A consumer brand wants a robot vacuum cleaner to sell under its own name, built for it by a contract manufacturer. Its buyers live in flats and houses with hard floors, rugs and door sills, and want floors cleaned while they are out. The robot finds its way with a spinning laser scanner, works under furniture, turns between chair legs and backs onto its dock.

Owners want to empty the dirt quickly and cleanly. They clear hair and change worn brushes without tools. The top is seen daily and should look clean and white. The robot must notice stairs and furniture, and must live with dust, hair and grit.

The dock already exists. It gives 20 V, 1 A through two sprung contacts on its centreline, 33 and 44 mm above the floor and 6 mm proud. It also has an infrared beacon.

| Need | Target or limit |
|---|---|
| Volume | 100,000 a year |
| Factory price | at most €95 |
| Rigid body | at most 400 mm across, 105 mm high |
| Mass, empty | at most 3.6 kg |
| Suction | 2,700 Pa |
| Supply | 14.4 V battery, as in the brand's other cleaners |
| Power at full suction | 40 W |
| Run time, standard setting | 1.8 h |
| Travel speed | at least 0.25 m/s |
| Dirt | at least 350 ml, 0.2 kg |
| Door sills | up to 18 mm |
| Push that registers a contact | at most 10 N |
| Sweep into corners | at least 40 mm beyond the rigid body |
| Safety | IEC 60335-2-2 |

# The design

**1. What the floor asks of the robot**

I take 3.2 kg empty, so 3.4 kg with dirt, or 33 N. If thick carpet drags with a fifth of the weight, the wheels must push 6.7 N. At 0.30 m/s the robot carries 0.15 J into a chair leg. A blocked inlet puts the full 2,700 Pa on the bin and its seals.

**2. A round body with the bin in the middle**

A round body can turn on the spot without its corners striking anything. At 355 mm it leaves about 22 mm on each side between chair legs 400 mm apart; a 400 mm body would leave none.

The bin could be a drawer at the rear, but the dock needs its contacts there and the exhaust wants the same wall. I put the bin between the wheels and lift it out upward. The wheel housings stand 205 mm apart and the bin is 191 mm wide.

That rules out a scanner at the centre. The turret stands 97 mm behind it, and its collar begins just behind the bin. The battery and main board lie at the front, the blower at the right rear, partly under the scanner's pocket.

**3. Height is spent on wheel and scanner**

The tyre is 68 mm in diameter. Its housing, the deck and the domed lid stack above it to about 80 mm. The laser plane lies at 82.5 mm, and the turret ends at 95 mm. Three posts, each 6.5 mm wide, carry the turret's cap and shade about 8 % of the view.

A 78 mm tyre would bring the body to the 105 mm limit. Against a square 18 mm edge it would still need a grip coefficient of about 1.6, where the 68 mm tyre needs 1.9. Neither climbs on friction alone, so I keep the lower body and help it over sills:

- the chassis edge is ramped at 35°
- the lower strip's sensor hoods stay 21 mm up
- two skids and the caster's cone continue the slope
- the wheels drop 27 mm to keep contact.

**4. Wheel drives that the price allows**

Brushless wheel motors would each need a costlier driver. I use brushed 12 V motors with moulded acetal gears. Four stages, 3 × 3 × 3 × 32/14, give 61.7:1. At 85 rpm the tyre runs at 0.30 m/s and the motor at 5,250 rpm, below its rated 6,000.

Carpet asks 0.114 N·m per wheel (3.35 N × 34 mm); the drive is rated at 0.15. With 66 % gear efficiency that is 3.7 mN·m at the motor, against 8 mN·m for 5 W at 6,000 rpm. The controller limits each motor to 0.86 A, which allows a peak of 0.55 N·m at the wheel, because a square sill asks 0.50. At that peak the last mesh carries 43 N on 5 mm of face. With a form factor of 0.32 that is about 34 MPa. The mesh before it carries 25 N on 3 mm, about 43 MPa. Acetal yields at about 65 MPa when cool, so it should then stand a single climb; its strength in a warm gear case has to be worked out, and repeated climbs have to be tested.

A ball bearing sits almost in the wheel's middle plane, so weight hardly tilts the axle. Each gear case is also the swing arm. Its spring has a rate of 0.29 N/mm (0.7 mm wire, 55 coils) and pulls about 13 N, including some 2 N of initial tension. Through levers of 39 and 61 mm it presses the tyre down with 8 N. Even if the caster takes a third of the weight, each wheel carries over 10 N, so the arm rests on its upper stop.

**5. Roller and one side brush**

The main roller is 145 mm long, with three rubber blades and three bristle rows. Its 10 W motor drives through 7.5:1 to about 1,100 rpm at 0.05 N·m. The motor's face may reach 100 °C, so this gear case is glass-filled PA6.

A second side brush would cost another motor and gear case. One at the front right serves if the robot follows walls on that side. Its axis is 149 mm from the centre and its bristles reach 80 mm, so they sweep 51 mm beyond the body. The soft sleeves project about 8 mm past the bumper and must fold along a wall. The drive gives 0.03 N·m running and 0.15 peak through 33:1.

One step gear serves seven places in the four gear trains, and one motor pinion serves three.

**6. An air path that leaks little**

Air runs from roller chamber to bin, through gauze and pleated filter, then through a duct to the blower and out at the rear grille. The ports are 72 × 20 mm, twice the area of the blower's 30 mm inlet. Foam seals are squeezed by about a third. Suction pulls the bin lid onto its seal. A rubber flap keeps dirt in when the blower stops.

**7. A bumper that feels lightly and stops hard**

The bumper gives 3.5 mm. A stainless leaf presses it forward with about 2 N and adds 1.1 N per mm, so it needs about 6 N at full travel. The leaf absorbs only about 0.014 J of the 0.15 J. The rest goes through two pads into chassis ribs, past the switches. Two switches face 45° outward and tell left from right.

**8. Power, sensing and cables**

Four 18650 cells in series give 14.4 V and 3.2 Ah, or 46 Wh. The scanner, blower, motors, bearings, sensors, battery and filter are bought. Four cliff sensors look down through the bumper's lower strip, and one front sensor also sees the dock's beacon. Two more cliff sensors look down through the chassis's rear edge, since without them the robot could back down a staircase and fall onto someone. In straight reverse they see the edge 85 mm before the wheels reach it, which is 0.28 s at 0.30 m/s.

Cables run from the board's edge sockets. The harness to the rear passes outside the wheel housings, held off the bumper by posts. The scanner's lead has 200 mm of slack, so it is plugged in above the deck.

**Making**

- Chassis, top shell and battery hatch: injection-moulded PC-ABS V0, because they enclose battery and board. The bin's well is part of the top shell.
- Bumper and turret guard: PC-ABS. Lid, trim, wheel housings, arms and duct: ABS. Bin and its lid: clear PC. All moulded, generally with 0.75° draft; faces where mould halves slide shut lean more, mostly 3°.
- Gears: moulded acetal, without slides.
- Roller core, blades and guard lip: extruded. Tyres and rim strip: pressed rubber.
- Seals and pads: die-cut foam.
- Bumper spring, hinge plates and charging strips: stamped.

**Assembly and service**

1. Build wheel modules, brush drives, bin and bumper aside; grease gears before closing their cases.
2. Fit caster, cliff sensors, brush drives and wheel modules to the chassis.
3. Add duct, blower, speaker, switches, front sensor, board and grille.
4. Close the top shell with eight screws from below. Fit scanner and turret guard.
5. Fit bumper, bin, lid and rear trim.
6. Fit roller, guard and side brush, then the battery and its hatch.

The owner lifts out the bin, unclips the roller guard and pulls off side brush and caster by hand. The battery is behind two screws.

**Check against the brief**

- Volume: the processes suit 100,000 a year; line capacity is to be tested.
- Price: not costed, so €95 isn't shown; quotes for bought units, mouldings and assembly must be added up before release. Brushed motors, shared gears and the single side brush serve it.
- Body: met, 355 mm across and 95 mm high.
- Mass: to be tested by weighing; estimated at 3.2 kg.
- Suction: met by the blower's rating, 2,700 Pa with its inlet closed, which is the figure the trade quotes. Filter and leaks take some at the floor; how much is to be tested.
- Supply: met, 14.4 V.
- Power: missed on thick carpet, otherwise to be tested. Blower, roller, wheels, side brush and scanner are rated at 54 W together, so 40 W holds only with the drives at part load. On carpet, blower 30 W, scanner 2 W, roller 5.8 W (0.05 N·m at 1,100 rpm) and wheels 3 W (6.7 N × 0.30 m/s / 66 %) make 41 W before motor losses. If the motors reach 60 % and the roller's gears 73 %, roller and wheels take 18 W, which with the scanner leaves under 20 W for blower, side brush and main board. A new blower must give the same 2,700 Pa with less air, and so for less power, which may cost more; its pick-up has to be tested.
- Run time: to be tested. 46 Wh / 25 W gives 1.84 h, with almost no reserve for ageing. The pack needs cells of more capacity, or the standard setting a lower draw.
- Speed: met by calculation, 0.30 m/s.
- Dirt: met, about 430 ml (54 × 50 × 185 mm inside, less 70 ml for the filter); 0.2 kg is the design load.
- Sills: missed by calculation at square 18 mm edges, otherwise to be tested. This is the weakest target, since square edges need a running start, whose 0.15 J lifts 33 N by under 5 mm. The tyres need deeper lugs, further apart and in line across the tyre, to hook the edge: a square corner would enter the 4.2 mm gaps by only 1.7 mm, and as the two rows stand half a pitch apart, a lug of one keeps a straight edge out of the other's gaps. Depth and gap have to be tested. With half of 33 N on an edge 30 mm ahead of the axle, each wheel then needs 0.50 N·m. The motors' current limit allows 0.55, where 0.45 would stall on the edge; the gears have to be tested at that.
- Contact push: missed at the rear, where nothing senses it; ahead to be tested. The spring asks about 6 N head-on; the switch levers, and friction at the sides, add to it.
- Corner sweep: met at the front right only, 51 mm.
- Dock: the strips match both heights and lie about 4 mm inside the skirt, within the contacts' 6 mm; docking to be tested.
- Safety: to be tested.
- Tool-free care: met for bin, roller, side brush and caster.
- Emptying: the bin lifts out and opens by hand; how quickly and cleanly has to be tried with owners.
- Look: lid, trim and bumper are white; how clean they stay is to be judged on samples.
- Stairs: to be tested, also on dark and shiny floors. Ahead, the middle sensors see an edge 160 mm before the drive wheels reach it.
- Dust, hair and grit: not shown; a long run in all three must prove bearings, gear cases and scanner.

Furniture remains an open point: the scanner cannot see objects lower than its plane, and nothing senses contact at the rear while the robot backs up, so the 10 N push is missed there. Nor does anything feel a shelf 83 to 95 mm up that catches the turret. Rear and turret each need a contact switch.

The model that follows doesn't yet have the new blower, the deeper lugs or the switches at rear and turret. Please don't release it without them: they are needed for your brief and have still to be tested.

design.py (build123d, millimetres) builds the pieces and their assembly, and ends with product, the parts list, where each made piece names the folder of its shop programs. Its other words: bodies: what moves as one, the first standing still; joins: how the copies of a body hold; joints: a tree, each at 0 in the pose drawn; stops: copies that meet at the end of a range; couples: gears, screws, belts and cables; followers: pushed along until they touch; rolls: how it runs on the floor; springs: their two ends; cables: drawn only; order: each copy with the way it comes from, and how far; show: about six seconds of the product at work; along: threaded on before the wire is fixed; bends: pressed aside as the other moves; limbs: a latch, tab or flap that bends as part of its piece; yearly: how many are made in a year; spec: the ratings, loads, sizes and flows of such a product; drives: what moves each axis; tools: tool points with their payload. Part 1 of 5:

FILE: design.py
"""Genio a round lidar robot vacuum cleaner. It drives toward -y; its left is +x."""

from functools import cache
from itertools import groupby
from math import acos, atan2, cos, degrees, dist, hypot, pi, radians, sin, sqrt, tan
from types import SimpleNamespace

from build123d import *



def polar(radius, angle, centre=(0, 0)):
    return centre[0] + radius * cos(radians(angle)), centre[1] + radius * sin(radians(angle))


def bearing_of(a, b):
    """The direction from a to b, in degrees."""
    return degrees(atan2(b[1] - a[1], b[0] - a[0]))


def between(a, from_a, b, from_b):
    """The point at these distances from a and b that lies right of the line from a to b."""
    span = dist(a, b)
    return polar(from_a, bearing_of(a, b) - degrees(acos((from_a**2 + span**2 - from_b**2) / (2 * from_a * span))), a)


def pair(*spots):
    """Each spot and its twin on the robot's other side."""
    return [(side * x, y) for x, y in spots for side in (1, -1)]


# Moulding and fastening
DRAFT = 0.75
SHUT_OFF = 3  # lean of the edges along which the halves of a mould slide shut
WALL = 3.0  # chassis floor and deck
SHELL = 2.8  # skirts, bumper and battery bay
CHAMBER = 2.3  # roller chamber and throat
RIB = 1.8
THIN = 2.0  # housings, duct, pockets
SCREW = SimpleNamespace(d=2.9, pilot=2.3, clear=3.2, boss=6.0)  # thread-forming, ST2.9
SMALL = SimpleNamespace(d=2.2, pilot=1.75, clear=2.5, boss=4.8)  # thread-forming, ST2.2
GRIP, TIGHT = 0.03, 0.09  # interference of what is also shut in, and of what the press or its knurl holds
LAND, BORE_DRAFT = 2.8, 0.65  # a cored bore is true to size over its land, and drafted beyond
GATE_ROOM = (10, 0.7)  # a hollow in the face that lies against a gate, for its stub
NOSE = -90  # the direction of travel, from +x

# Outer skin
RADIUS, HEIGHT = 177.5, 95
SKIRT_R, SKIRT_Z = 176.4, 23  # lower edge of the rear wall
CREASE_R, CREASE_Z = 173.9, 67.3
RIM_R, RIM_Z = 172.3, 79.5
CREST_R = 169
LIP_R, LIP_Z = 163.5, 76.2  # foot of the rim's inner slope
DECK_R, DECK_Z = 166, 74.2
DECK_UNDER = DECK_Z - WALL
APRON_R, APRON_Z = DECK_R + 0.3, 60  # lower edge of the deck's skirt behind the bumper
GAP_Y = 10.4  # where the rear wall begins
STRIP_Z, STRIP_TOP = 27, 36  # rim strip
STEP_Z, CHIN_Z, HOOD_Z = 24.8, 22.7, 21
CHIN_R, CHIN_AT, CHIN_T = 160.6, (0, 2.3), 1.6  # inner edge of the lower strip, and its thickness there
HOODS, HOOD_WIDE = (15.5, 64.5), 48  # degrees from the nose
WINDOW_Z, WINDOW, WINDOW_CHAMFER = 52, (32, 13), 3.1

# Lid, trim and buttons
LID_R, LID_WALL = 159, (3.8, 2.1)  # its wall thins toward the edge
DOME_Z, DOME_R = 81.2, 2800  # crown of the lid's sphere, and its radius
DISH_R, DISH_Z = 58, 80.1  # the flat in the lid's middle
SEAM_Y, SEAM, SEAM_BEVEL = 104.5, 0.7, 25  # between lid and rear trim
HINGE_X, HINGE_Y, HINGE_Z = 87, 118, 68.9
HINGE_PIN, HINGE_WIDE, HINGE_REACH = 4.4, 21.5, 14
NECK_R, NECK = 14.8, 4.4  # inside radius and thickness of the goose neck
LID_OPEN = 90.7  # its weight is then 10 behind the hinges
PLATES, PLATE, PLATE_Z = pair((HINGE_X, 114)), (33.5, 15, 1.5), 71.4  # they keep the hinge pins down and stop the lid
PLATE_HOLES = pair((13, -2.2))
PLATE_SCREWS = [(x + u, y + v) for x, y in PLATES for u, v in PLATE_HOLES]
TRIM_PEGS, TRIM_PEG = pair((42, 147.5)), 2.5
TRIM_HOOKS, TRIM_HOOK, TRIM_BARB, TRIM_CATCH_Z = pair((14, 149), (78, 130)), (6, 1.4), 0.7, 65
PANEL_Y, PANEL, PANEL_Z = -122, (20, 42), 79.2
KEYS, KEY_D, KEY_STEM, KEY_TRAVEL = [(0, PANEL_Y + 10), (0, PANEL_Y - 10)], 10, 3.2, 0.25
KEY_COLLAR_Z = PANEL_Z - THIN - 0.5  # clear of the panel, so that no key is held pressed
TOOL_AT, TOOL, TOOL_Z = (-32, -50), (76, 18), 69.5  # recess of the cleaning tool
MAGNET_AT, MAGNET, MAGNET_GAP = (0, -85), (8, 2), 0.1  # the lid's catch: two magnets that pull with about 6 N
SCOOP_R, SCOOP, SCOOP_Z, SCOOP_WIDE = 25, (155, 168.7), 67.7, 28  # a fingertip's way under the lid's edge, behind the rim's crest

# Turret and lidar
TURRET = (0, 97)
CAP_R, CAP_TOP_R, CAP_Z = 40.5, 38.5, 86.7
COLLAR_R, COLLAR_BORE, COLLAR_Z = 44, 36.5, 78
TURRET_POSTS, TURRET_POST = (90, 210, 330), 6.5
DISC_R, DISC = 33, 0.5
HEAD_R, HEAD_Z, HEAD_TOP, LASER_Z = 34, 71, 91, 82.5
LENS_TURN = -147
POCKET, POCKET_Z = (-52, 68, 58, 142), 57  # the lidar's pocket in the deck
FLANGE_Z = 71
GUARD_SCREWS = [(x, y) for x in (-45, 61) for y in (66, 135)]
LIDAR_Z, LIDAR_FEET = 60.5, [(-34, 72), (-34, 122), (42, 74), (42, 120)]
BELT_SPAN, BELT_Z, BELT_D, BELT_WHEELS = 50, 68.3, 1.5, (30, 5)  # 6:1
LIDAR_PLUG = (12, 126)

# Chassis
CENTRE = (0, 4)  # set back by the bumper's travel
BELLY_Z, BELLY_R = 11, 141
FLOOR_Z = BELLY_Z + WALL
RAMP = [(BELLY_R, BELLY_Z), (158, 22.9)]  # 35 degrees
LEDGE_R, LEDGE_UNDER = 164.2, RAMP[-1][1]
LEDGE_Z = 24.8
SKIDS, SKID_T, SKID, SKID_SLOPE = (10, -10), 2.4, (-164.5, -151), 33  # they lift the nose on a sill until the caster's cone takes over
FRONT_WALL_Z, FRONT_WALL_ARC = 58, 56
REAR_WALL_Z, REAR_WALL = 46, (5.2, 55.6)  # degrees from the side
FLOOR_RIBS = [  # from, to; each on both sides
    ((30, 153), (30, 130)), ((0, 130), (92, 130)), ((60, 130), (60, 148)), ((138, 82), (138, 53)), ((138, 82), (118, 82)), ((118, 53), (118, 108)), ((118, 104), (92, 130)),
    ((62, -122), (62, -102)), ((62, -122), (18, -122)), ((62, -122), (62, -141)), ((40, -102), (40, -139)), ((122, -72), (91, -72)), ((122, -72), (122, -57)),
]
DECK_RIBS = [((70, 60), (152, 60)), ((74, 60), (74, 109)), ((100, 60), (100, 109)), ((138, 60), (138, 82)), ((100, 82), (138, 82)), ((30, 143), (30, 153)), ((0, 153), (30, 153))]
POSTS, POST_Z = pair((62, -122), (122, -72), (138, 82), (30, 153)), 58
POST_PLAY = 0.6  # of the top shell's bosses and screws in the posts
BAY, BAY_Z, HATCH_LAP, HATCH = (-64, 90, -100.2, -61.8), 36, 2.5, 2.2
BAY_FOOT = 4.5  # the round at its foot keeps the wall over the hatch's recess
HATCH_SCREWS, HATCH_SEAT = [(-59, -81), (85, -81)], 15
BATTERY_AT, BATTERY_Z, BATTERY, PAD = (13, -81), 14.5, (134, 37.5, 19.5), (100, 24, 3)
INLET_AT, INLET, INLET_EARS, INLET_POLE = (85, -92.5), (5, 10), 13, 3  # the pack's socket in the bay's roof
INLET_TOP, INLET_MOUTH, PLUG_Z = 42.5, 27.5, 22
FENCES = pair((159.3, -25))  # posts that keep the harness off the bumper
BOARD_Z, BOARD_T = 54, 1.6
BOARD = [(-68, -68), (-68, -110), (-56, -110), (-50, -116), (-50, -146), (50, -146), (50, -116), (56, -110), (92, -110), (92, -68)]
BOARD_SCREWS = [(-46, -86), (70, -86), (14, -86), *pair((15, -124))]
SOCKETS = {  # keyed, along the board's edges; the battery's lies flat and faces left, the others stand upright
    "battery": (78.5, -102.5), "dock": (62, -73), "speaker": (52, -73), "roller": (20, -73), "brush": (-62, -105), "blower": (-42, -73), "lidar": (-27, -73), "front": (-14, -141),
    "left wheel": (80, -73), "right wheel": (-58, -73), "left drop": (86, -83), "right drop": (-62, -83), "left bumper": (44, -130), "right bumper": (-44, -130),
    "left outer cliff": (85, -93), "right outer cliff": (-61, -94), "left inner cliff": (33, -141), "right inner cliff": (-33, -141),
}
SPEAKER_AT, SPEAKER_D = (98, 84), 28
GRILLE_HALF, GRILLE_Y, GRILLE_Z, GRILLE_LAP = 96, 140, 52, 2.5
VENTS, VENT_ROWS, VENT = (40, 66), (29, 33.5, 38, 42.5, 47), (23.6, 2.8)
CONTACT_Y, CONTACT_ROWS, CONTACT, CONTACT_T, CONTACT_TAB, CONTACT_FOLD, CONTACT_BEND = 172, (33, 44), (56, 6), 0.3, 3, 4, 0.9

# Bumper and sensors
BUMP, BUMP_FAN, BUMP_TURN = 3.5, 40, 45  # it gives so far straight back, and also askew up to 40 degrees; switches and stops face 45 degrees outward
BUMP_GAP = BUMP * cos(radians(BUMP_TURN))  # its travel toward either switch
FLOAT = BUMP_GAP * sin(radians(BUMP_FAN)) / cos(radians(BUMP_FAN - BUMP_TURN))  # and to either side
BUMPER_END = GAP_Y - BUMP - 0.3
BUMPER_SCREWS, BUMPER_BOSS_Z, CHIN_BOSS = [polar(168.5, NOSE + a) for a in (-74, -40, 0, 40, 74)], STRIP_Z + 4.5, 7.2
CHIN_SLOT = 0.5  # the outer four of these screws stand in slots that point to the middle one, and have so much more room each way
GUIDES, GUIDE_D, GUIDE_EAR_R = pair((162.7, -12)), 5, 166.5  # pegs of the lower strip, which its spring centres in V notches of the chassis
BUMP_SWITCH, BUMP_SWITCH_Z, STRIKER = (76, -133), 40, (-10, -1)
STOP_RIBS, STOP_FACE, STOP_Z, STOP_PAD, SHELF_T = (-3, 4), 10.5, 30.5, (-8, 8), 2.4  # the blow goes from a pad in the bumper into two ribs under each switch
SWITCH_PITCH, SWITCH_T, SWITCH_PRESSED, SWITCH_HINGE = 6.5, 5.8, 5.7, (-5.4, 5.3)  # 13 x 6 lever microswitch
LEAF_Y, LEAF_Z, LEAF, LEAF_FLAT, LEAF_WING, LEAF_BEND, LEAF_SCREW = -160.4, 38, (8, 0.4), 14, 35, 8.3, 8
LEAF_FREE = 3
EYE_Y, EYE, EYE_BACK = -166.8, (31, 17), -153  # the front sensor's frame
PANE = (26, 13, 1)
EYE_SCREWS, EYE_Z, EYE_WINGS = pair((25.5, -152.5)), 34.5, 39
CLIFF_TURNS, CLIFF_R, CLIFF_EAR, CLIFF_EAR_Z = [NOSE + a for a in (-62, -15.5, 15.5, 62, 126.5, -126.5)], 157.3, 7.4, 30  # the last two watch the rear edge
CLIFF, CLIFF_LENS, CLIFF_EAR_T, CLIFF_ARC = (7, 16, 12), (3.8, 12), 1.6, 3.5  # each takes up so many degrees to either side

# Caster
CASTER_AT, CASTER_TURN = (0, -135), -130
CASTER_R, CASTER_WIDE, CASTER_TRAIL, CASTER_AXLE, CASTER_PIN = 10, 18, 8, 3, 26
FORK_R, FORK_TOP, CASTER_ROOF = 20, 23, 31.5
STEM_D, STEM_Z, STEM_LONG, STEM_HEAD = 4, 2 * CASTER_R + 0.6, 32, (6, 1.5)  # the fork turns on it, over its head
STEM_NECK, STEM_GROOVE, FINGERS_Z = 3.25, (48.7, 50.6), 41.5  # four fingers of the chassis snap into its groove, and let go at a pull of about 15 N

# Gears: module, teeth, profile shift. Teeth, pins and journals get silicone grease before the covers go on
PINION, STEP_WHEEL = (0.6, 12, 0.3), (0.6, 36, -0.3)
FINAL_PINION, FINAL_WHEEL = (0.8, 14, 0.3), (0.8, 32, -0.3)
IDLER, SOCKET_WHEEL, SPINDLE_WHEEL = (0.6, 33, -0.3), (0.6, 30, 0.3), (0.6, 44, -0.3)
BACKLASH = 0.1  # of the module, off each tooth
FACE, STEP_LONG, FINAL_LONG, IDLER_LONG, GEAR_PIN, END_PLAY, PLAY = 3, 7, 8.6, 3.4, 2, 0.15, 0.15
CASE_FLOOR, CASE_WALL, COVER, SPIGOT, PIN_STOP = 1.8, 1.6, 1.2, 0.8, 0.6
PIN_SLOT = 0.2  # in a cover, the gear pins before the last have so much room toward it and away from it
CASE_EDGE = 1.5 * CASE_WALL
LEVELS = (2.4, 6.0, 9.6)  # the faces of the first, second and third gear
SQUARE, HUB_D, HUB_BORE = 5, 10, 7.2  # the roller's drive square, and the hubs of the last gears


def apart(a, b):
    return a[0] * (a[1] + b[1]) / 2


def room_for(gear):
    """The case's outside radius round a gear."""
    return gear[0] * (gear[1] / 2 + 1 + gear[2]) + 0.8 + CASE_WALL


STAGE = apart(PINION, STEP_WHEEL)

# Brushed motors in steel cans
WHEEL_MOTOR = SimpleNamespace(d=24.4, long=30.8, shaft=2, boss=6.4, pitch=17, thread=2)  # size 370
ROLLER_MOTOR = SimpleNamespace(d=27.7, long=37.8, shaft=2.3, boss=10, pitch=16, thread=2.5)  # size 385
BRUSH_MOTOR = SimpleNamespace(d=24.4, long=18.5, shaft=2, boss=6.4, pitch=17, thread=2)  # size 310
MOTOR_SHAFT, MOTOR_ROOM, PINION_Z = 8, 13.9, 2.2

# Wheel module. Its gear case is drawn with the axle at the origin, x rearward, y up
AXLE_Y, TYRE_R, TYRE_WIDE, TRACK = 12, 34, 18, 230
RIM_D, LUGS, LUG = 58, 20, 2
SPLINES, SPLINE = 10, (1.2, 2.4)  # they key the tyre to the rim
ARM_X = TRACK / 2 + TYRE_WIDE / 2 + 1  # the gear case's back
PIVOT, PIVOT_D, PIVOT_LONG, DROP = (-61, -6), 3, 50, 25.5  # 27 mm at the wheel
PIVOT_AT = AXLE_Y + PIVOT[0], TYRE_R + PIVOT[1]
ARM_PAD = 17  # above the axle
HOOK, HORN, HORN_FROM = (-65, 33), 3.8, 9
AXLE_HEX, AXLE_END, AXLE_SEAT, AXLE_BORE, WHEEL_SEAT = 6, -14.8, -5.5, 5.6, -16.5
AXLE_GATE = 2.3  # from the axis, on the axle's end, toward a corner of its hexagon
HOUSING, HOUSING_STEP = (102.4, 150.4, -58, 53.5), 127.6
HOUSING_TOP, HOUSING_ROOF, HOUSING_GATE = 71, 62.3, (TRACK / 2, -15)
PIVOT_X = (HOUSING[0] + HOUSING[1] - PIVOT_LONG) / 2  # the pin's inner end
HOUSING_SCREWS = [(110, -62.5), (112, 58), (154.8, 20)]
SPRING_X, SPRING_D, SPRING_WIRE, SPRING_COILS, SPRING_FREE, SPRING_END = 130.7, 6, 0.7, 55, 49, 28
SPRING_Z, SPRING_POST = TYRE_R + HOOK[1], 3.8
SPRING_LONG = SPRING_END - (AXLE_Y + HOOK[0] + HORN / 2)
HOOK_DROPPED = polar(dist(PIVOT, HOOK), bearing_of(PIVOT, HOOK) - DROP, (AXLE_Y + PIVOT[0], TYRE_R + PIVOT[1]))
HORN_STOP = HOOK_DROPPED[0] + HORN / 2
DROP_SWITCH = (141.3, HORN_STOP + SWITCH_PRESSED)
ARM = SimpleNamespace(motor=WHEEL_MOTOR, at=(-50, 12), depth=19.3, pin=20, output=FINAL_WHEEL, level=13.2, screws=[(-14, 15.8), (-32, -13.5), (-62, 2.5)])
ARM.pins = [polar(STAGE, -48, ARM.at)]
ARM.pins.append(polar(STAGE, 20, ARM.pins[0]))
ARM.pins.append(between(ARM.pins[1], STAGE, (0, 0), apart(FINAL_PINION, FINAL_WHEEL)))
ARM.gears = [(STEP_WHEEL, PINION, LEVELS[0], STEP_LONG), (STEP_WHEEL, PINION, LEVELS[1], STEP_LONG), (STEP_WHEEL, FINAL_PINION, LEVELS[2], FINAL_LONG)]
ARM.more = [(*PIVOT, 4.6)]

# Main roller. Its gear case is drawn with the roller at the origin, x rearward, y up
ROLLER_Y, ROLLER_Z, BLADE_R, BRISTLE_R = -28, 19, 18.9, 18.9
ROLLER_X, ROLLER_CORE_R, ROLLER_BORE, ROLLER_FLANGE = (-78, 67), 10, 7, (12, 2)
CHAMBER_X, CHAMBER_R = (-86.2, 70.2), 21
CAP_X, CAP_D, SEAT_X = (-92, -81), 12, -98
DRIVE_X = 73  # the gear case's back
DRIVE_SCREWS = [(80, -11, 20), (80, -66, 45)]
CLIPS, CLIP, CLIP_Z, BARB = [(x, side) for x in (-58, 58) for side in (1, -1)], (8, 24.2, 25.2), 18.6, 0.65
GUARD_Z, GUARD_HALF, GUARD_RAMP = 7.6, 29.8, 5.5
TABS, TAB, FINGER_HOLE = [x for x, side in CLIPS if side > 0], (18, 8), (24, 22)  # a pull tab behind each rear clip, over a hollow in the belly
BLADE_MITRE, TUFTS, TUFT_PITCH = 58, 22, 5.6  # blades and bristles stand back at the right end, where the side brush passes under the roller
DRIVE = SimpleNamespace(motor=ROLLER_MOTOR, at=(-19, 33), depth=11.5, pin=12, output=SOCKET_WHEEL, level=7.1, screws=[(-27, 19.5), (5.5, 13.5), (-24, 42.5)], more=[])
SOCKET_GATE = 5.5  # from the axis, on the socket gear's outer face
DRIVE.pins = [polar(STAGE, -45, DRIVE.at)]
DRIVE.pins.append(between(DRIVE.pins[0], apart(PINION, IDLER), (0, 0), apart(IDLER, SOCKET_WHEEL)))
DRIVE.gears = [(STEP_WHEEL, PINION, LEVELS[0], STEP_LONG), (IDLER, IDLER, 7, IDLER_LONG)]

# Side brush. Its gear case is drawn with the spindle at the origin and z pointing down
BRUSH_AT, BRUSH_TURN, BRUSH_ARMS = (-110, -100), -126, 3
BRUSH_HUB_R, BRUSH_HUB_Z, BRUSH_HUB_TOP = 11, 7, 14.8
SLEEVE_R, SLEEVE, SLEEVE_Z, SLEEVE_DIP = 37, (6.6, 3.6), 6, 6
TUFT_R, TUFT_WIDE, TUFT_ROOT = 80, 13, (4.6, 1.6, 10)
SIDE_Z, SPINDLE_Z, CATCH_Z, SPINDLE_FLATS = 42.5, 9.2, 19, 7.6
PRONGS, PRONG_T, PRONG_WIDE, PRONG_LEAN, PRONG_BARB = 4.8, 1.4, 3.8, 0.2, 0.7
HUB_COLLAR, HUB_COLLAR_Z = (9.75, 12.8), 18.8  # hugs the spindle, so that a tug at one arm does not lever the barbs out
HUB_LUGS, HUB_LUG, HUB_LUG_Z = 6, (2.3, 4, 1.4), 10.5  # lugs of the hard hub, which lie in the ring of the soft arms
BUSH = (HUB_D, 14, 8)  # the spindle's sintered bush
SIDE_EARS = [(26, -24), (-13, -17), (38, 20)]
SIDE = SimpleNamespace(motor=BRUSH_MOTOR, depth=14.1, pin=14, output=SPINDLE_WHEEL, level=LEVELS[2], screws=[(7, 18.5), (27, 23.5), (-3, -17.5)], more=[])
SIDE.pins = [polar(apart(PINION, SPINDLE_WHEEL), -40)]
SIDE.pins.insert(0, polar(STAGE, 45, SIDE.pins[0]))
SIDE.at = polar(STAGE, 96, SIDE.pins[0])
SIDE.gears = [(STEP_WHEEL, PINION, LEVELS[0], STEP_LONG), (STEP_WHEEL, PINION, LEVELS[1], STEP_LONG)]

# Bin and air path
BIN_HALF, BIN_REAR, BIN_Z, BIN_TOP, BIN_WALL = 95.5, 50.5, 16, 72, 2.3
BIN_FRONT, FRONT_LEAN, REAR_LEAN, SIDE_LEAN = 26.3, 30, 7, 1  # its front face from the roller's axis; slopes of its walls
WELL_GAP, WELL_OUT, MOUTH = 0.4, 2.5, 2.8  # from the bin to the well's two faces, and to throat and duct
PORT, PORT_LAND, GASKET = (72, 20), 5, 4
PORT_LIP = 1.3  # the bin's back thins to this over its outlet, and the duct's face under its inlet, so that the shut-offs lean
THIN_SEAL, THIN_SEAL_GAP, SEAL_WIDE = 1.5, 1, 3  # each foam seal is squeezed by about a third
BIN_LID_Z = BIN_TOP - 2.5
BIN_RIM = BIN_LID_Z - THIN_SEAL_GAP
BIN_HINGE, KNUCKLE_X, KNUCKLE_T, KNUCKLE_R, HEEL = (53, BIN_RIM), 84.3, 3, 2.3, 4.5  # the bin lid's hinges; their heels stop it against the bin's back
KNUCKLE_SPAN = 10  # a second heel stands so far inside each knuckle, and the lid's plate runs on between them
CATCHES, CATCH_WIDE, CATCH_Y, CATCH_UNDER, CATCH_END, CATCH_BARB = (60, -60), 10.5, -28.2, 61.5, 58.5, 1.1  # two tongues of the bin lid snap under noses on the bin's front
LATCH_WIDE, LATCH_Y, LATCH_T, LATCH_HOOK, LATCH_ROOT, LATCH_TOP = 15, -27.2, 1.6, 1.7, 56.2, 76.2  # a finger of the well clicks over the bin's front edge
FLAP, FLAP_LAP = (80, 32, 0.5), 9  # the inlet's non-return flap, and how far it reaches above the port
BIN_GATE, WELL_GATE = (-25, 22), (0, 28)  # the sprues under the bin and under its well
THROAT_UP, THROAT_TOP = 11, 54
OUTLET_X, OUTLET_Z = 31, 38
FILTER, MESH_T, GAUZE = (96, 50, 10), 2, (90, 48, 0.15)
SEAL_INSET = 0.5  # the filter's seal stands back from the round at the bin's floor
GUIDE_LIP, GUIDE_ROUND, GUIDE_DRAFT = (5, 2.4), 0.8, 0.6  # lips of the filter's guides, and the round at their root
HANDLE_Y, HANDLE_Z, HANDLE_REACH, HANDLE_T, HANDLE_PIN = 10, 73.8, 30, 3.6, 6
HANDLE_HALF, HANDLE_ARM, HANDLE_BAR = 99.8, 4, 8
DUCT_FOOT, DUCT_Z, DUCT_HALF = FLOOR_Z + THIN_SEAL_GAP, 27.7, 43
DUCT_SCREWS, DUCT_EAR_Z = [(81, 62), (12, 108.5), (-50, 55.5)], 23.5
BLOWER_AT, BLOWER_R, BLOWER_Z, BLOWER_TOP, BLOWER_INLET = (-55, 100), 39, 29.7, 46, 30
BLOWER_SCREWS, BLOWER_EAR_Z = [polar(45, a, BLOWER_AT) for a in (45, 175, 245)], 33
SEAL = (46, 32, 3)
MUFFLER, MUFFLER_WINDOW = (28, 19, 3), (22, 12.5)
EXHAUST, EXHAUST_Y = (-23, 28), 42  # the outlet's middle and width, and its end, from the blower's axis


# ---------------------------------------------------------------- features that many pieces share
CUT = Mode.SUBTRACT
UP = Align.CENTER, Align.CENTER, Align.MIN


def lean(height, draft=DRAFT):
    return abs(height) * tan(radians(draft))


def rect(x0, x1, y0, y1, grow=0):
    return [(x0 - grow, y0 - grow), (x1 + grow, y0 - grow), (x1 + grow, y1 + grow), (x0 - grow, y1 + grow)]


def centred(wide, long, at=(0, 0), grow=0):
    return rect(at[0] - wide / 2, at[0] + wide / 2, at[1] - long / 2, at[1] + long / 2, grow)


def outline(corners, radius=0):
    """A polygon with round corners; a corner's third number is its own radius."""
    with BuildSketch() as sketch:
        Polygon(*[corner[:2] for corner in corners], align=None)
        for x, y, *own in corners:
            if size := own[0] if own else radius:
                fillet(sketch.vertices().sort_by_distance((x, y, 0))[0], size)
    return sketch.face()


def hull(rings, grow=0):
    """The outline of a band stretched round circles (x, y, radius)."""
    rings = [(x, y, r + grow) for x, y, r in rings]
    met = [ring for ring, _ in groupby(max(rings, key=lambda c: c[0] * cos(radians(a)) + c[1] * sin(radians(a)) + c[2]) for a in range(360))]
    met = met[:-1] if met[0] == met[-1] else met
    spans = list(zip(met, met[1:] + met[:1]))
    ways = [bearing_of(a, b) - degrees(acos((a[2] - b[2]) / dist(a[:2], b[:2]))) for a, b in spans]
    with BuildSketch() as sketch:
        with BuildLine():
            for (a, b), way, then in zip(spans, ways, ways[1:] + ways[:1]):
                Line(polar(a[2], way, a), polar(b[2], way, b))
                CenterArc(b[:2], b[2], way, (then - way) % 360)
        make_face()
    return sketch.face()


def oval(wide, long, at=(0, 0), grow=0):
    radius = min(wide, long) / 2
    return hull([(at[0] + s * (wide / 2 - radius), at[1] + s * (long / 2 - radius), radius) for s in (1, -1)], grow)


def slot(d, at, toward, travel):
    """A slot of width d whose ends lie so far each way from a spot, on the line to another."""
    return hull([(*polar(way * travel, bearing_of(at, toward), at), d / 2) for way in (1, -1)])


def slab(shape, z0, z1, radius=0, draft=DRAFT, mode=Mode.ADD, on=Plane.XY, edge=0):
    """Extrudes an outline from z0 to z1; it narrows toward z1 by the draft, and its edge there may be rounded."""
    face = shape if isinstance(shape, Face) else outline(shape, radius)
    solid = extrude(face, abs(z1 - z0), dir=(0, 0, 1), taper=draft, mode=Mode.PRIVATE)
    if edge:
        solid = solid.fillet(edge, solid.faces().sort_by(Axis.Z)[-1].edges())
    add(on.location * Pos(0, 0, z0) * (solid if z1 > z0 else solid.mirror(Plane.XY)), mode=mode)


def turned(profile, *spots, start=0, arc=360, mode=Mode.ADD, on=Plane.XY):
    """Revolves a profile of (radius, z) about an upright axis at each spot, or at the origin."""
    solid = revolve(Plane.XZ * outline(profile), Axis.Z, arc, mode=Mode.PRIVATE)
    add([on.location * Pos(*spot[:2]) * Rot(0, 0, start) * solid for spot in spots or [(0, 0)]], mode=mode)


def pegs(spots, d, z0, z1, draft=DRAFT, mode=Mode.ADD, on=Plane.XY, edge=0):
    """Round bosses, or cored holes, of diameter d at z1, where the edge may be rounded; they widen toward z0 by the draft."""
    turned([(0, z0), (d / 2 + lean(z1 - z0, draft), z0), (d / 2, z1, edge), (0, z1)], *spots, mode=mode, on=on)


def holes(spots, d, z0, z1, lead=0, on=Plane.XY):
    """Plain holes from their mouth at z0 to z1, with a lead-in chamfer."""
    mouth = [(d / 2 + lead, z0), (d / 2, z0 + (lead if z1 > z0 else -lead))] if lead else [(d / 2, z0)]
    turned([(0, z0), *mouth, (d / 2, z1), (0, z1)], *spots, mode=CUT, on=on)


def bores(spots, d, z0, z1, lead=0.3, land=LAND, draft=BORE_DRAFT):
    """Cored bores from their mouth at z0: true to size over a land at the far end."""
    inward, flare = 1 if z1 > z0 else -1, abs(z1 - z0) - land - lead
    if flare < 0.1:
        return holes(spots, d, z0, z1, lead)
    mouth = d / 2 + lean(flare, draft)
    turned([(0, z0), (mouth + lead, z0), (mouth, z0 + inward * lead), (d / 2, z1 - inward * land), (d / 2, z1), (0, z1)], *spots, mode=CUT)


def pilots(spots, screw, z0, z1):
    """Drafted holes for thread-forming screws, from their mouth at z0; true to size in the middle of the thread."""
    inward, lead = 1 if z1 > z0 else -1, 0.3
    mouth = screw.pilot / 2 + lean(screw.d, BORE_DRAFT)
    turned([(0, z0), (mouth + lead, z0), (mouth, z0 + inward * lead), (mouth - lean(z1 - z0, BORE_DRAFT), z1), (0, z1)], *spots, mode=CUT)


def screw_bosses(spots, screw, root, top, deep):
    """Bosses from root to top, with their pilot holes."""
    pegs(spots, screw.boss, root, top, draft=BORE_DRAFT)
    pilots(spots, screw, top, top - deep if top > root else top + deep)


def gate_room(spots, z, way=-1):
    """Shallow dishes in a floor at z, or in a ceiling, for the sprues of the pieces that lie against it."""
    pegs(spots, GATE_ROOM[0], z, z + way * GATE_ROOM[1], draft=60, mode=CUT)


def ribs(runs, z0, z1):
    """Straight ribs from z0 to z1, and their twins on the robot's other side."""
    with BuildPart(mode=Mode.PRIVATE) as left:
        for a, b in runs:
            slab(rect(-RIB / 2, dist(a, b) + RIB / 2, -RIB / 2, RIB / 2), z0, z1, draft=0.6, on=Plane(Pos(*a) * Rot(0, 0, bearing_of(a, b))))
    add([left.part, left.part.mirror(Plane.YZ)])


def fin(profile, x, thick, root, tip, draft=0.6, mode=Mode.ADD):
    """An upright plate along y with this profile of (y, z); it thins from its root's height to its tip's."""
    with BuildPart() as plate:
        slab(profile, x - thick, x + thick, draft=0, on=Plane.YZ)
        slab(rect(x - thick / 2, x + thick / 2, -200, 200), root, tip, draft=draft, mode=Mode.INTERSECT)
    add(plate.part, mode=mode)


def level(part, z):
    """A part's edges that lie at this height."""
    return part.edges().filter_by(Plane.XY).filter_by_position(Axis.Z, z - 0.01, z + 0.01)


def skin(z):
    """The body's outside radius at a height below the crease."""
    return SKIRT_R + (CREASE_R - SKIRT_R) * (z - SKIRT_Z) / (CREASE_Z - SKIRT_Z)


def dome(radius):
    return DOME_Z - radius**2 / (2 * DOME_R)


RIM = [(CREASE_R, CREASE_Z), (RIM_R, RIM_Z, 2.2), (CREST_R, RIM_Z, 3), (LIP_R, LIP_Z)]
REARWARD = Plane((0, 0, 0), x_dir=(-1, 0, 0), z_dir=(0, 1, 0))  # drawn as seen from behind: y is the height
FORWARD = Plane.XZ  # drawn as seen from ahead


def front_face(inset=0):
    """The bin's sloping front, moved toward the roller by inset: its origin is the throat's middle, z points into the bin."""
    out, up = Vector(0, cos(radians(FRONT_LEAN)), sin(radians(FRONT_LEAN))), Vector(0, -sin(radians(FRONT_LEAN)), cos(radians(FRONT_LEAN)))
    return Plane(Vector(0, ROLLER_Y, ROLLER_Z) + out * (BIN_FRONT - inset) + up * THROAT_UP, x_dir=(-1, 0, 0), z_dir=out)


def rear_face(inset=0):
    """The bin's back, moved toward the duct by inset: its origin is the outlet's middle, z points into the bin."""
    return Plane((OUTLET_X, rear_y(OUTLET_Z), OUTLET_Z), x_dir=(1, 0, 0), z_dir=(0, -cos(radians(REAR_LEAN)), sin(radians(REAR_LEAN)))).offset(-inset)


def front_y(z, grow=0):
    return ROLLER_Y + (BIN_FRONT - grow - (z - ROLLER_Z) * sin(radians(FRONT_LEAN))) / cos(radians(FRONT_LEAN))


def rear_y(z, grow=0):
    return BIN_REAR + grow / cos(radians(REAR_LEAN)) - (BIN_TOP - z) * tan(radians(REAR_LEAN))


def bin_plan(z, grow):
    """The bin's corners at this height, and their radius."""
    half = BIN_HALF + grow - (BIN_TOP - z) * tan(radians(SIDE_LEAN))
    return rect(-half, half, front_y(z, grow), rear_y(z, grow)), 6 + grow


def bin_outline(z, grow):
    return outline(*bin_plan(z, grow))


def hopper(grow, z0, z1, mode=Mode.ADD, edge=0):
    """The bin's wedge, larger all round by grow; its lower edge may be rounded."""
    with BuildPart() as wedge:
        loft([Pos(0, 0, z) * bin_outline(z, grow) for z in (z0, z1)], ruled=True)
        if edge:
            fillet(wedge.faces().sort_by(Axis.Z)[0].edges(), edge)
    add(wedge.part, mode=mode)


def askew(along, out, hand=1):
    """A point by a bumper switch: along its length toward the robot's side, and out toward the bumper."""
    x, y = polar(out, NOSE + BUMP_TURN, polar(along, BUMP_TURN, BUMP_SWITCH))
    return hand * x, y


def side_spot(spot):
    """A point of the side brush's gear case, in the robot's plan."""
    return BRUSH_AT[0] + spot[0], BRUSH_AT[1] - spot[1]


# ---------------------------------------------------------------- chassis and shells
def tunnel(radius, x0, x1, mode=Mode.ADD, draft=1, edge=0):
    """An arch over the roller's axis, open below, with draft on its sides and ends; its ends' edges may be rounded."""
    foot, top = BELLY_Z + (1 if mode == Mode.ADD else -1), ROLLER_Z + radius
    side = radius + lean(ROLLER_Z - foot, draft)
    with BuildPart() as arch:
        with BuildSketch(Plane.YZ.offset(x0 - 1)):
            with BuildLine():
                Polyline((ROLLER_Y - radius, ROLLER_Z), (ROLLER_Y - side, foot), (ROLLER_Y + side, foot), (ROLLER_Y + radius, ROLLER_Z))
                ThreePointArc((ROLLER_Y + radius, ROLLER_Z), (ROLLER_Y, top), (ROLLER_Y - radius, ROLLER_Z))
            make_face()
        extrude(amount=x1 - x0 + 2)
        slab(rect(x0, x1, ROLLER_Y - radius - 3, ROLLER_Y + radius + 3), foot, top + 1, draft=draft, mode=Mode.INTERSECT)
        if edge:
            fillet(arch.edges().filter_by(Axis.X, reverse=True) - level(arch, foot), edge)
    add(arch.part, mode=mode)


def throat(wall, mode=Mode.ADD):
    """The funnel from the roller chamber up to the bin's front."""
    foot, top, inset = BELLY_Z + (1 if wall else -1), THROAT_TOP - CHAMBER + wall, MOUTH + CHAMBER - wall
    half = PORT[0] / 2 + PORT_LAND + wall
    ends = [(z, outline(rect(-half - lean(top - z), half + lean(top - z), ROLLER_Y - 0.5 - wall - lean(top - z), front_y(z, inset)))) for z in (foot, top)]
    with BuildPart() as funnel:
        loft([Pos(0, 0, z) * face for z, face in ends], ruled=True)
        fillet(funnel.edges() - level(funnel, foot), (CHAMBER + wall) / 2)
    add(funnel.part, mode=mode)


def clip_patch(x, side, near, far, grow=0):
    """A rectangle at one of the roller guard's clips, from near to far of the roller's axis."""
    return rect(x - CLIP[0] / 2 - grow, x + CLIP[0] / 2 + grow, *sorted((ROLLER_Y + side * near, ROLLER_Y + side * far)))


def switch_pins(spots, z):
    """Two pins that a microswitch is pushed on; a peg of the top shell keeps it there."""
    turned([(0, z - 0.5), (1 + GRIP / 2, z - 0.5), (1 + GRIP / 2, z + 4.7), (0.7, z + 5), (0, z + 5)], *spots)


GEAR_WINDOW = rect(DRIVE_X - 0.3, DRIVE_X + DRIVE.depth + 2.7, ROLLER_Y - 15.5, ROLLER_Y + 13)


def floor_windows(mode=CUT):
    """The roller's end passes out of its chamber, its gear case dips through the floor, and the guard's clips reach up through it."""
    tunnel(HUB_D / 2, CHAMBER_X[1] - 2, DRIVE_X + 1, mode=mode, draft=SHUT_OFF)
    slab(GEAR_WINDOW, BELLY_Z, FLOOR_Z, draft=0, mode=mode)
    for x, side in CLIPS:
        slab(clip_patch(x, side, CLIP[1] - 0.5, CLIP[2] + 0.15, 0.3), CLIP_Z, BELLY_Z, mode=mode)


def stem_socket(mode=CUT):
    """The bore that guides the caster's stem, up to the crest of the fingers' barbs."""
    r, (low, high) = STEM_D / 2 + 0.04, STEM_GROOVE
    mouth = r + lean(low - CASTER_ROOF, 0.55)
    turned([(0, CASTER_ROOF), (mouth + 0.5, CASTER_ROOF), (mouth, CASTER_ROOF + 0.5), (r, low + 0.1), (STEM_NECK / 2 + 0.05, low + 1), (STEM_NECK / 2 + 0.05, high - 0.55), (0, high - 0.55)], CASTER_AT, mode=mode)


def finger_slits(mode=CUT):
    """Two slits part the socket's top into four fingers."""
    for turn in (45, -45):
        slab(centred(10, 1.8), STEM_GROOVE[1] + 0.4, FINGERS_Z, draft=SHUT_OFF, mode=mode, on=Plane(CASTER_AT).rotated((0, 0, turn)))


def haunch(r):
    """The section that fills the inside corner where a wall of this inner radius stands on the ledge."""
    return [(r - WALL / 2, LEDGE_Z), (r + 0.5, LEDGE_Z), (r + 0.5, LEDGE_Z + WALL / 2 + 0.5)]

@cache
def make_chassis():
    root = BELLY_Z + 1
    wells = [rect(*sorted((side * HOUSING[0], side * HOUSING[1])), *HOUSING[2:]) for side in (1, -1)]
    with BuildPart() as chassis:
        # Floor, ramped at its edge for sills, and the ledge that carries the shells
        turned([(0, BELLY_Z), *RAMP, (LEDGE_R, LEDGE_UNDER), (LEDGE_R, LEDGE_Z), (RAMP[-1][0] - 2.5, LEDGE_Z), (BELLY_R - 0.9, FLOOR_Z), (0, FLOOR_Z)], CENTRE, start=90)
        with BuildSketch(Plane.XY.offset(LEDGE_UNDER)):
            Circle(skin(LEDGE_Z) - SHELL - 0.3)
            with Locations((0, GAP_Y + 0.3)):
                Rectangle(2 * RADIUS, RADIUS, align=(Align.CENTER, Align.MIN), mode=Mode.INTERSECT)
            with BuildSketch(mode=Mode.PRIVATE) as ears:  # ahead of the bumper's guide pegs
                Circle(GUIDE_EAR_R)
                Polygon(*rect(-RADIUS, RADIUS, GUIDES[0][1] - 16, GUIDES[0][1]), align=None, mode=Mode.INTERSECT)
            add(ears.sketch)
            with Locations(CENTRE):
                Circle(LEDGE_R - 4, mode=CUT)
        extrude(amount=LEDGE_Z - LEDGE_UNDER)
        # Front wall, notched for the sensor and the bumper switches; on the right it ends at the side brush's drive. Its ribs stop the bumper
        inner = LEDGE_R - WALL
        turned([(inner, LEDGE_Z), (LEDGE_R, LEDGE_Z), (LEDGE_R - 0.35, FRONT_WALL_Z), (inner + 0.35, FRONT_WALL_Z)], CENTRE, start=NOSE - FRONT_WALL_ARC, arc=2 * FRONT_WALL_ARC)
        for start in (CLIFF_TURNS[2] + CLIFF_ARC, NOSE - FRONT_WALL_ARC):  # a haunch at its foot, outside the cliff sensors
            turned(haunch(inner), CENTRE, start=start, arc=NOSE + FRONT_WALL_ARC - CLIFF_TURNS[2] - CLIFF_ARC)
        slab(rect(-31, 31, -RADIUS, -140), FRONT_WALL_Z + 1, EYE_Z - 1, mode=CUT)
        for at in pair(BUMP_SWITCH):
            slab(centred(21, 40, at), FRONT_WALL_Z + 1, BUMP_SWITCH_Z - 1.5, mode=CUT)
        slab(rect(-150, BRUSH_AT[0] + 18, -150, -70), FRONT_WALL_Z + 1, LEDGE_Z, mode=CUT)
        for hand in (1, -1):
            for along in STOP_RIBS:
                corners = rect(-1.4, 1.4, STOP_FACE - 4 + along / 4, STOP_FACE + lean(STOP_Z + SHELF_T / 2 - LEDGE_UNDER))
                slab([askew(along + t, out, hand) for t, out in corners[::-hand]], LEDGE_UNDER, STOP_Z + 4)
        # Humps over roller, battery and caster; coamings round the wheels and the side brush
        tunnel(CHAMBER_R + CHAMBER, CHAMBER_X[0] - CHAMBER, CHAMBER_X[1] + CHAMBER, edge=1.5 * CHAMBER)
        fillet(chassis.edges(Select.NEW), CHAMBER / 2 + 0.2)
        throat(CHAMBER)
        fillet(chassis.edges(Select.NEW), CHAMBER / 2 - 0.15)
        slab(GEAR_WINDOW, FLOOR_Z + CHAMBER, FLOOR_Z, draft=0, mode=CUT)
        tunnel(CAP_D / 2 + 0.1 + THIN, SEAT_X - THIN, CHAMBER_X[0])
        slab(rect(*BAY, SHELL), root, BAY_Z + SHELL, 4.8, edge=1.5 * SHELL)
        fillet(chassis.edges(Select.NEW), BAY_FOOT)
        for x, side in CLIPS:
            slab(clip_patch(x, side, CLIP[2] - 0.2, CLIP[2] + 2.2, 1), root, CLIP_Z)
        pegs([CASTER_AT], 2 * (FORK_R + 0.8 + SHELL), root, CASTER_ROOF + WALL, edge=1.5 * SHELL)
        pegs([CASTER_AT], STEM_D + 4.4, CASTER_ROOF, FINGERS_Z)
        pegs([CASTER_AT], STEM_D + 2.6, FINGERS_Z, STEM_GROOVE[1] + 0.4)
        for well in wells:
            slab(well, root, LEDGE_Z)
            fillet(chassis.edges(Select.NEW).filter_by(Axis.Y), THIN / 2)
        for end, out in ((PIVOT_X, -1), (PIVOT_X + PIVOT_LONG, 1)):  # keepers at both ends of the wheel arms' pivot pins
            for foot, post in zip(pair((end + 0.6 * out, PIVOT_AT[0])), pair((end + 1.2 * out, PIVOT_AT[0]))):
                slab(centred(4.2, 5, foot), root, LEDGE_Z)
                slab(centred(2, 4, post), LEDGE_Z, PIVOT_AT[1] + 2)
        pegs([BRUSH_AT], 2 * (BRUSH_HUB_R + 1 + THIN), root, LEDGE_Z)
        pegs([SPEAKER_AT], SPEAKER_D + 4, root, FLOOR_Z + 3)
        # Posts and bosses
        pegs(POSTS, 10, root, POST_Z + 1.2)
        screw_bosses(pair(*HOUSING_SCREWS[:2]), SCREW, root, LEDGE_Z, 10)
        screw_bosses(BOARD_SCREWS[:3], SCREW, BAY_Z + 1, BOARD_Z, BOARD_Z - BAY_Z - SHELL)
        screw_bosses(BOARD_SCREWS[3:], SCREW, CASTER_ROOF + 1, BOARD_Z, BOARD_Z - CASTER_ROOF - WALL)
        screw_bosses([side_spot(ear) for ear in SIDE_EARS], SCREW, root, SIDE_Z - SIDE.depth, 7.8)
        screw_bosses([DRIVE_SCREWS[0]], SCREW, root, DRIVE_SCREWS[0][2], 7.8)
        screw_bosses([DRIVE_SCREWS[1]], SCREW, BAY_Z + 1, DRIVE_SCREWS[1][2], 7.8)
        screw_bosses(DUCT_SCREWS, SCREW, root, DUCT_EAR_Z - WALL, 7.8)
        screw_bosses(BLOWER_SCREWS, SCREW, root, BLOWER_EAR_Z, BLOWER_EAR_Z - FLOOR_Z)
        screw_bosses(EYE_SCREWS, SCREW, root, EYE_Z, 9)
        screw_bosses([polar(CLIFF_R - CLIFF_EAR, turn, CENTRE) for turn in CLIFF_TURNS], SMALL, root, CLIFF_EAR_Z, 9)
        stands = [askew(along, 0, hand) for along in (-SWITCH_PITCH / 2, SWITCH_PITCH / 2) for hand in (1, -1)]
        pegs(stands, 3.6, root, BUMP_SWITCH_Z, draft=0.6)
        switch_pins(stands, BUMP_SWITCH_Z)
        pegs(FENCES, 3.4, LEDGE_Z - 1, APRON_Z - 3)
        ribs(FLOOR_RIBS, root, LEDGE_Z - 0.5)
        # Rear walls that back the shell's skirt and the grille's flange, and two buttresses behind the charging strips
        for start in (REAR_WALL[0], 180 - REAR_WALL[1]):
            foot, top = [skin(z) - SHELL - THIN - 0.3 for z in (LEDGE_Z, REAR_WALL_Z)]
            for section in ([(foot - 3.4, LEDGE_Z), (foot, LEDGE_Z), (top, REAR_WALL_Z), (foot - 3.15, REAR_WALL_Z)], haunch(foot - 3.4)):
                turned(section, start=start, arc=REAR_WALL[1] - REAR_WALL[0])
        for x, _ in pair((12, 0)):
            slab(rect(x - 1, x + 1, 162, CONTACT_Y - SHELL - 0.1), LEDGE_Z, 36)
        # Everything that is hollowed from below
        turned([(BELLY_R, BELLY_Z - 1), *RAMP, (RADIUS, LEDGE_UNDER), (RADIUS, BELLY_Z - 1)], CENTRE, start=90, mode=CUT)
        for x in SKIDS:
            toe, heel = SKID
            fin([(toe, LEDGE_UNDER), (toe, HOOD_Z), (heel, HOOD_Z - lean(heel - toe, SKID_SLOPE)), (heel, LEDGE_UNDER)], x, SKID_T, LEDGE_UNDER, BELLY_Z)
        pegs(pair(HOUSING_SCREWS[2]), SCREW.boss, LEDGE_Z - 1, 15)
        pilots(pair(HOUSING_SCREWS[2]), SCREW, LEDGE_Z, 15)
        tunnel(CHAMBER_R, *CHAMBER_X, mode=CUT, edge=CHAMBER / 2)
        tunnel(CAP_D / 2 + 0.1, SEAT_X, CHAMBER_X[0] + 1, mode=CUT)
        throat(0, mode=CUT)
        slab(centred(*PORT), 1, -CHAMBER - 0.2, draft=0, mode=CUT, on=front_face(MOUTH))
        slab(rect(*BAY), BELLY_Z, BAY_Z, 2, mode=CUT, edge=SHELL / 2)
        slab(centred(INLET[0], INLET_EARS + 1.4, INLET_AT, 0.1), BAY_Z - SHELL, BAY_Z, mode=CUT)  # the socket's ears catch on the flat
        slab(rect(*BAY, HATCH_LAP), BELLY_Z, BELLY_Z + HATCH, 4.5, draft=0, mode=CUT)
        screw_bosses(HATCH_SCREWS, SCREW, BAY_Z + 1, HATCH_SEAT + THIN, BAY_Z - HATCH_SEAT - THIN)
        pegs([CASTER_AT], 2 * (FORK_R + 0.8), BELLY_Z, CASTER_ROOF, mode=CUT, edge=SHELL / 2)
        stem_socket()
        turned([(0, STEM_GROOVE[1] - 0.55), (STEM_NECK / 2 + 0.05, STEM_GROOVE[1] - 0.55), (STEM_D / 2 + 0.3, STEM_GROOVE[1] + 0.4), (0, STEM_GROOVE[1] + 0.4)], CASTER_AT, mode=CUT)
        finger_slits()
        for side in (1, -1):
            slab(rect(*sorted((side * HOUSING[0], side * HOUSING[1])), *HOUSING[2:], 0.15 - THIN), BELLY_Z, LEDGE_Z + 1, mode=CUT)
        pegs([BRUSH_AT], 2 * (BRUSH_HUB_R + 1), BELLY_Z, LEDGE_Z, mode=CUT)
        pegs(POSTS, 6.4, BELLY_Z, POST_Z - SHELL, mode=CUT)
        holes(POSTS, SCREW.boss + POST_PLAY, POST_Z + 1.2, POST_Z, lead=0.4)
        holes(POSTS, SCREW.d + POST_PLAY, POST_Z, POST_Z - SHELL)
        # Openings in the floor and the ledge
        floor_windows()
        gate_room([WELL_GATE], FLOOR_Z)
        for x in TABS:  # the bin's well closes them above
            slab(centred(*FINGER_HOLE, (x, ROLLER_Y + GUARD_HALF + 2 + FINGER_HOLE[1] / 2)), BELLY_Z, FLOOR_Z, 5, draft=3, mode=CUT)
        slab(centred(INLET[0], INLET_EARS, INLET_AT, 0.1), BAY_Z + SHELL, BAY_Z, draft=0, mode=CUT)
        holes([SPEAKER_AT], SPEAKER_D + 0.3, FLOOR_Z + 3, FLOOR_Z, lead=0.4)
        holes([SPEAKER_AT, *[polar(7, a, SPEAKER_AT) for a in range(0, 360, 45)]], 2.5, FLOOR_Z, BELLY_Z)
        for turn in CLIFF_TURNS:
            slab(centred(*CLIFF_LENS, (CLIFF_R, 0), 0.3), 15, LEDGE_Z, 0.6, mode=CUT, on=Plane(CENTRE).rotated((0, 0, turn)))
        holes([BUMPER_SCREWS[0], BUMPER_SCREWS[-1]], CHIN_BOSS + 2 * (CHIN_SLOT + BUMP_GAP + 0.4), LEDGE_UNDER, LEDGE_Z)
        for x, y in GUIDES:
            out, reach, slope = x / abs(x), GUIDE_D / 2 + FLOAT + 0.3, 1 / tan(radians(BUMP_FAN))
            apex, back = y - GUIDE_D / 2 / sin(radians(BUMP_FAN)), y + GUIDE_D / 2 + BUMP + 2
            slab([(x, apex), (x + 2 * out * reach, apex + 2 * reach * slope), (x + 2 * out * reach, back), (x - out * reach, back), (x - out * reach, apex + reach * slope)], LEDGE_UNDER, LEDGE_Z, draft=0, mode=CUT)
    return chassis.part


def behind_gap(mode):
    """All that lies behind the bumper's end gap, with draft on the gap's face."""
    slab(rect(-200, 200, GAP_Y, 200), SKIRT_Z - 1, RIM_Z + 1, mode=mode)


def grille_notch(mode=CUT):
    slab(rect(-GRILLE_HALF, GRILLE_HALF, 160 - GRILLE_HALF / 3, 200, 0.3), SKIRT_Z - 1, GRILLE_Z + 0.1, draft=0.6, mode=mode)


def sensor_notch(mode=CUT):
    top = WINDOW_Z + EYE[1] / 2 + 0.6
    slab(rect(-EYE[0] / 2, EYE[0] / 2, -170, -160, 0.8 + lean(top - SKIRT_Z, SHUT_OFF)), SKIRT_Z, top, draft=SHUT_OFF, mode=mode)


def neck_slots(mode=CUT):
    for x, y in pair((HINGE_X, HINGE_Y)):
        slab(rect(x - HINGE_WIDE / 2, x + HINGE_WIDE / 2, y - NECK_R - NECK - 1.4, y + HINGE_PIN / 2 + THIN + 2.4), DECK_Z, HINGE_Z - 6, draft=SHUT_OFF, mode=mode)


def bin_recesses():
    """Room in the well's walls for the bin lid's hinges and catches, and for the latch: each one's plan and the height of its floor."""
    hinges = [(rect(*sorted((side * (KNUCKLE_X - KNUCKLE_SPAN - 2.3), side * (KNUCKLE_X + 5.7))), BIN_REAR - 5, BIN_HINGE[0] + HEEL + 0.8), BIN_RIM - 6.5) for side in (1, -1)]
    catches = [(rect(x - CATCH_WIDE / 2 - 4, x + CATCH_WIDE / 2 + 4, CATCH_Y - 3.2, -18), CATCH_END - 0.4) for x in CATCHES]
    return [*hinges, *catches, (rect(-LATCH_WIDE / 2 - 3, LATCH_WIDE / 2 + 3, LATCH_Y - 6, -17), LATCH_ROOT)]


def under_latch(top, mode=CUT):
    """The window that lets the mould out from under the latch's hook."""
    foot, front, back = LATCH_ROOT - RIB, LATCH_Y - 0.2, LATCH_Y + LATCH_HOOK + 0.2
    fin([(front, foot), (back + lean(BIN_TOP - foot, SHUT_OFF), foot), (back + lean(BIN_TOP - top, SHUT_OFF), top), (front, top)], 0, LATCH_WIDE, foot, top, SHUT_OFF, mode)
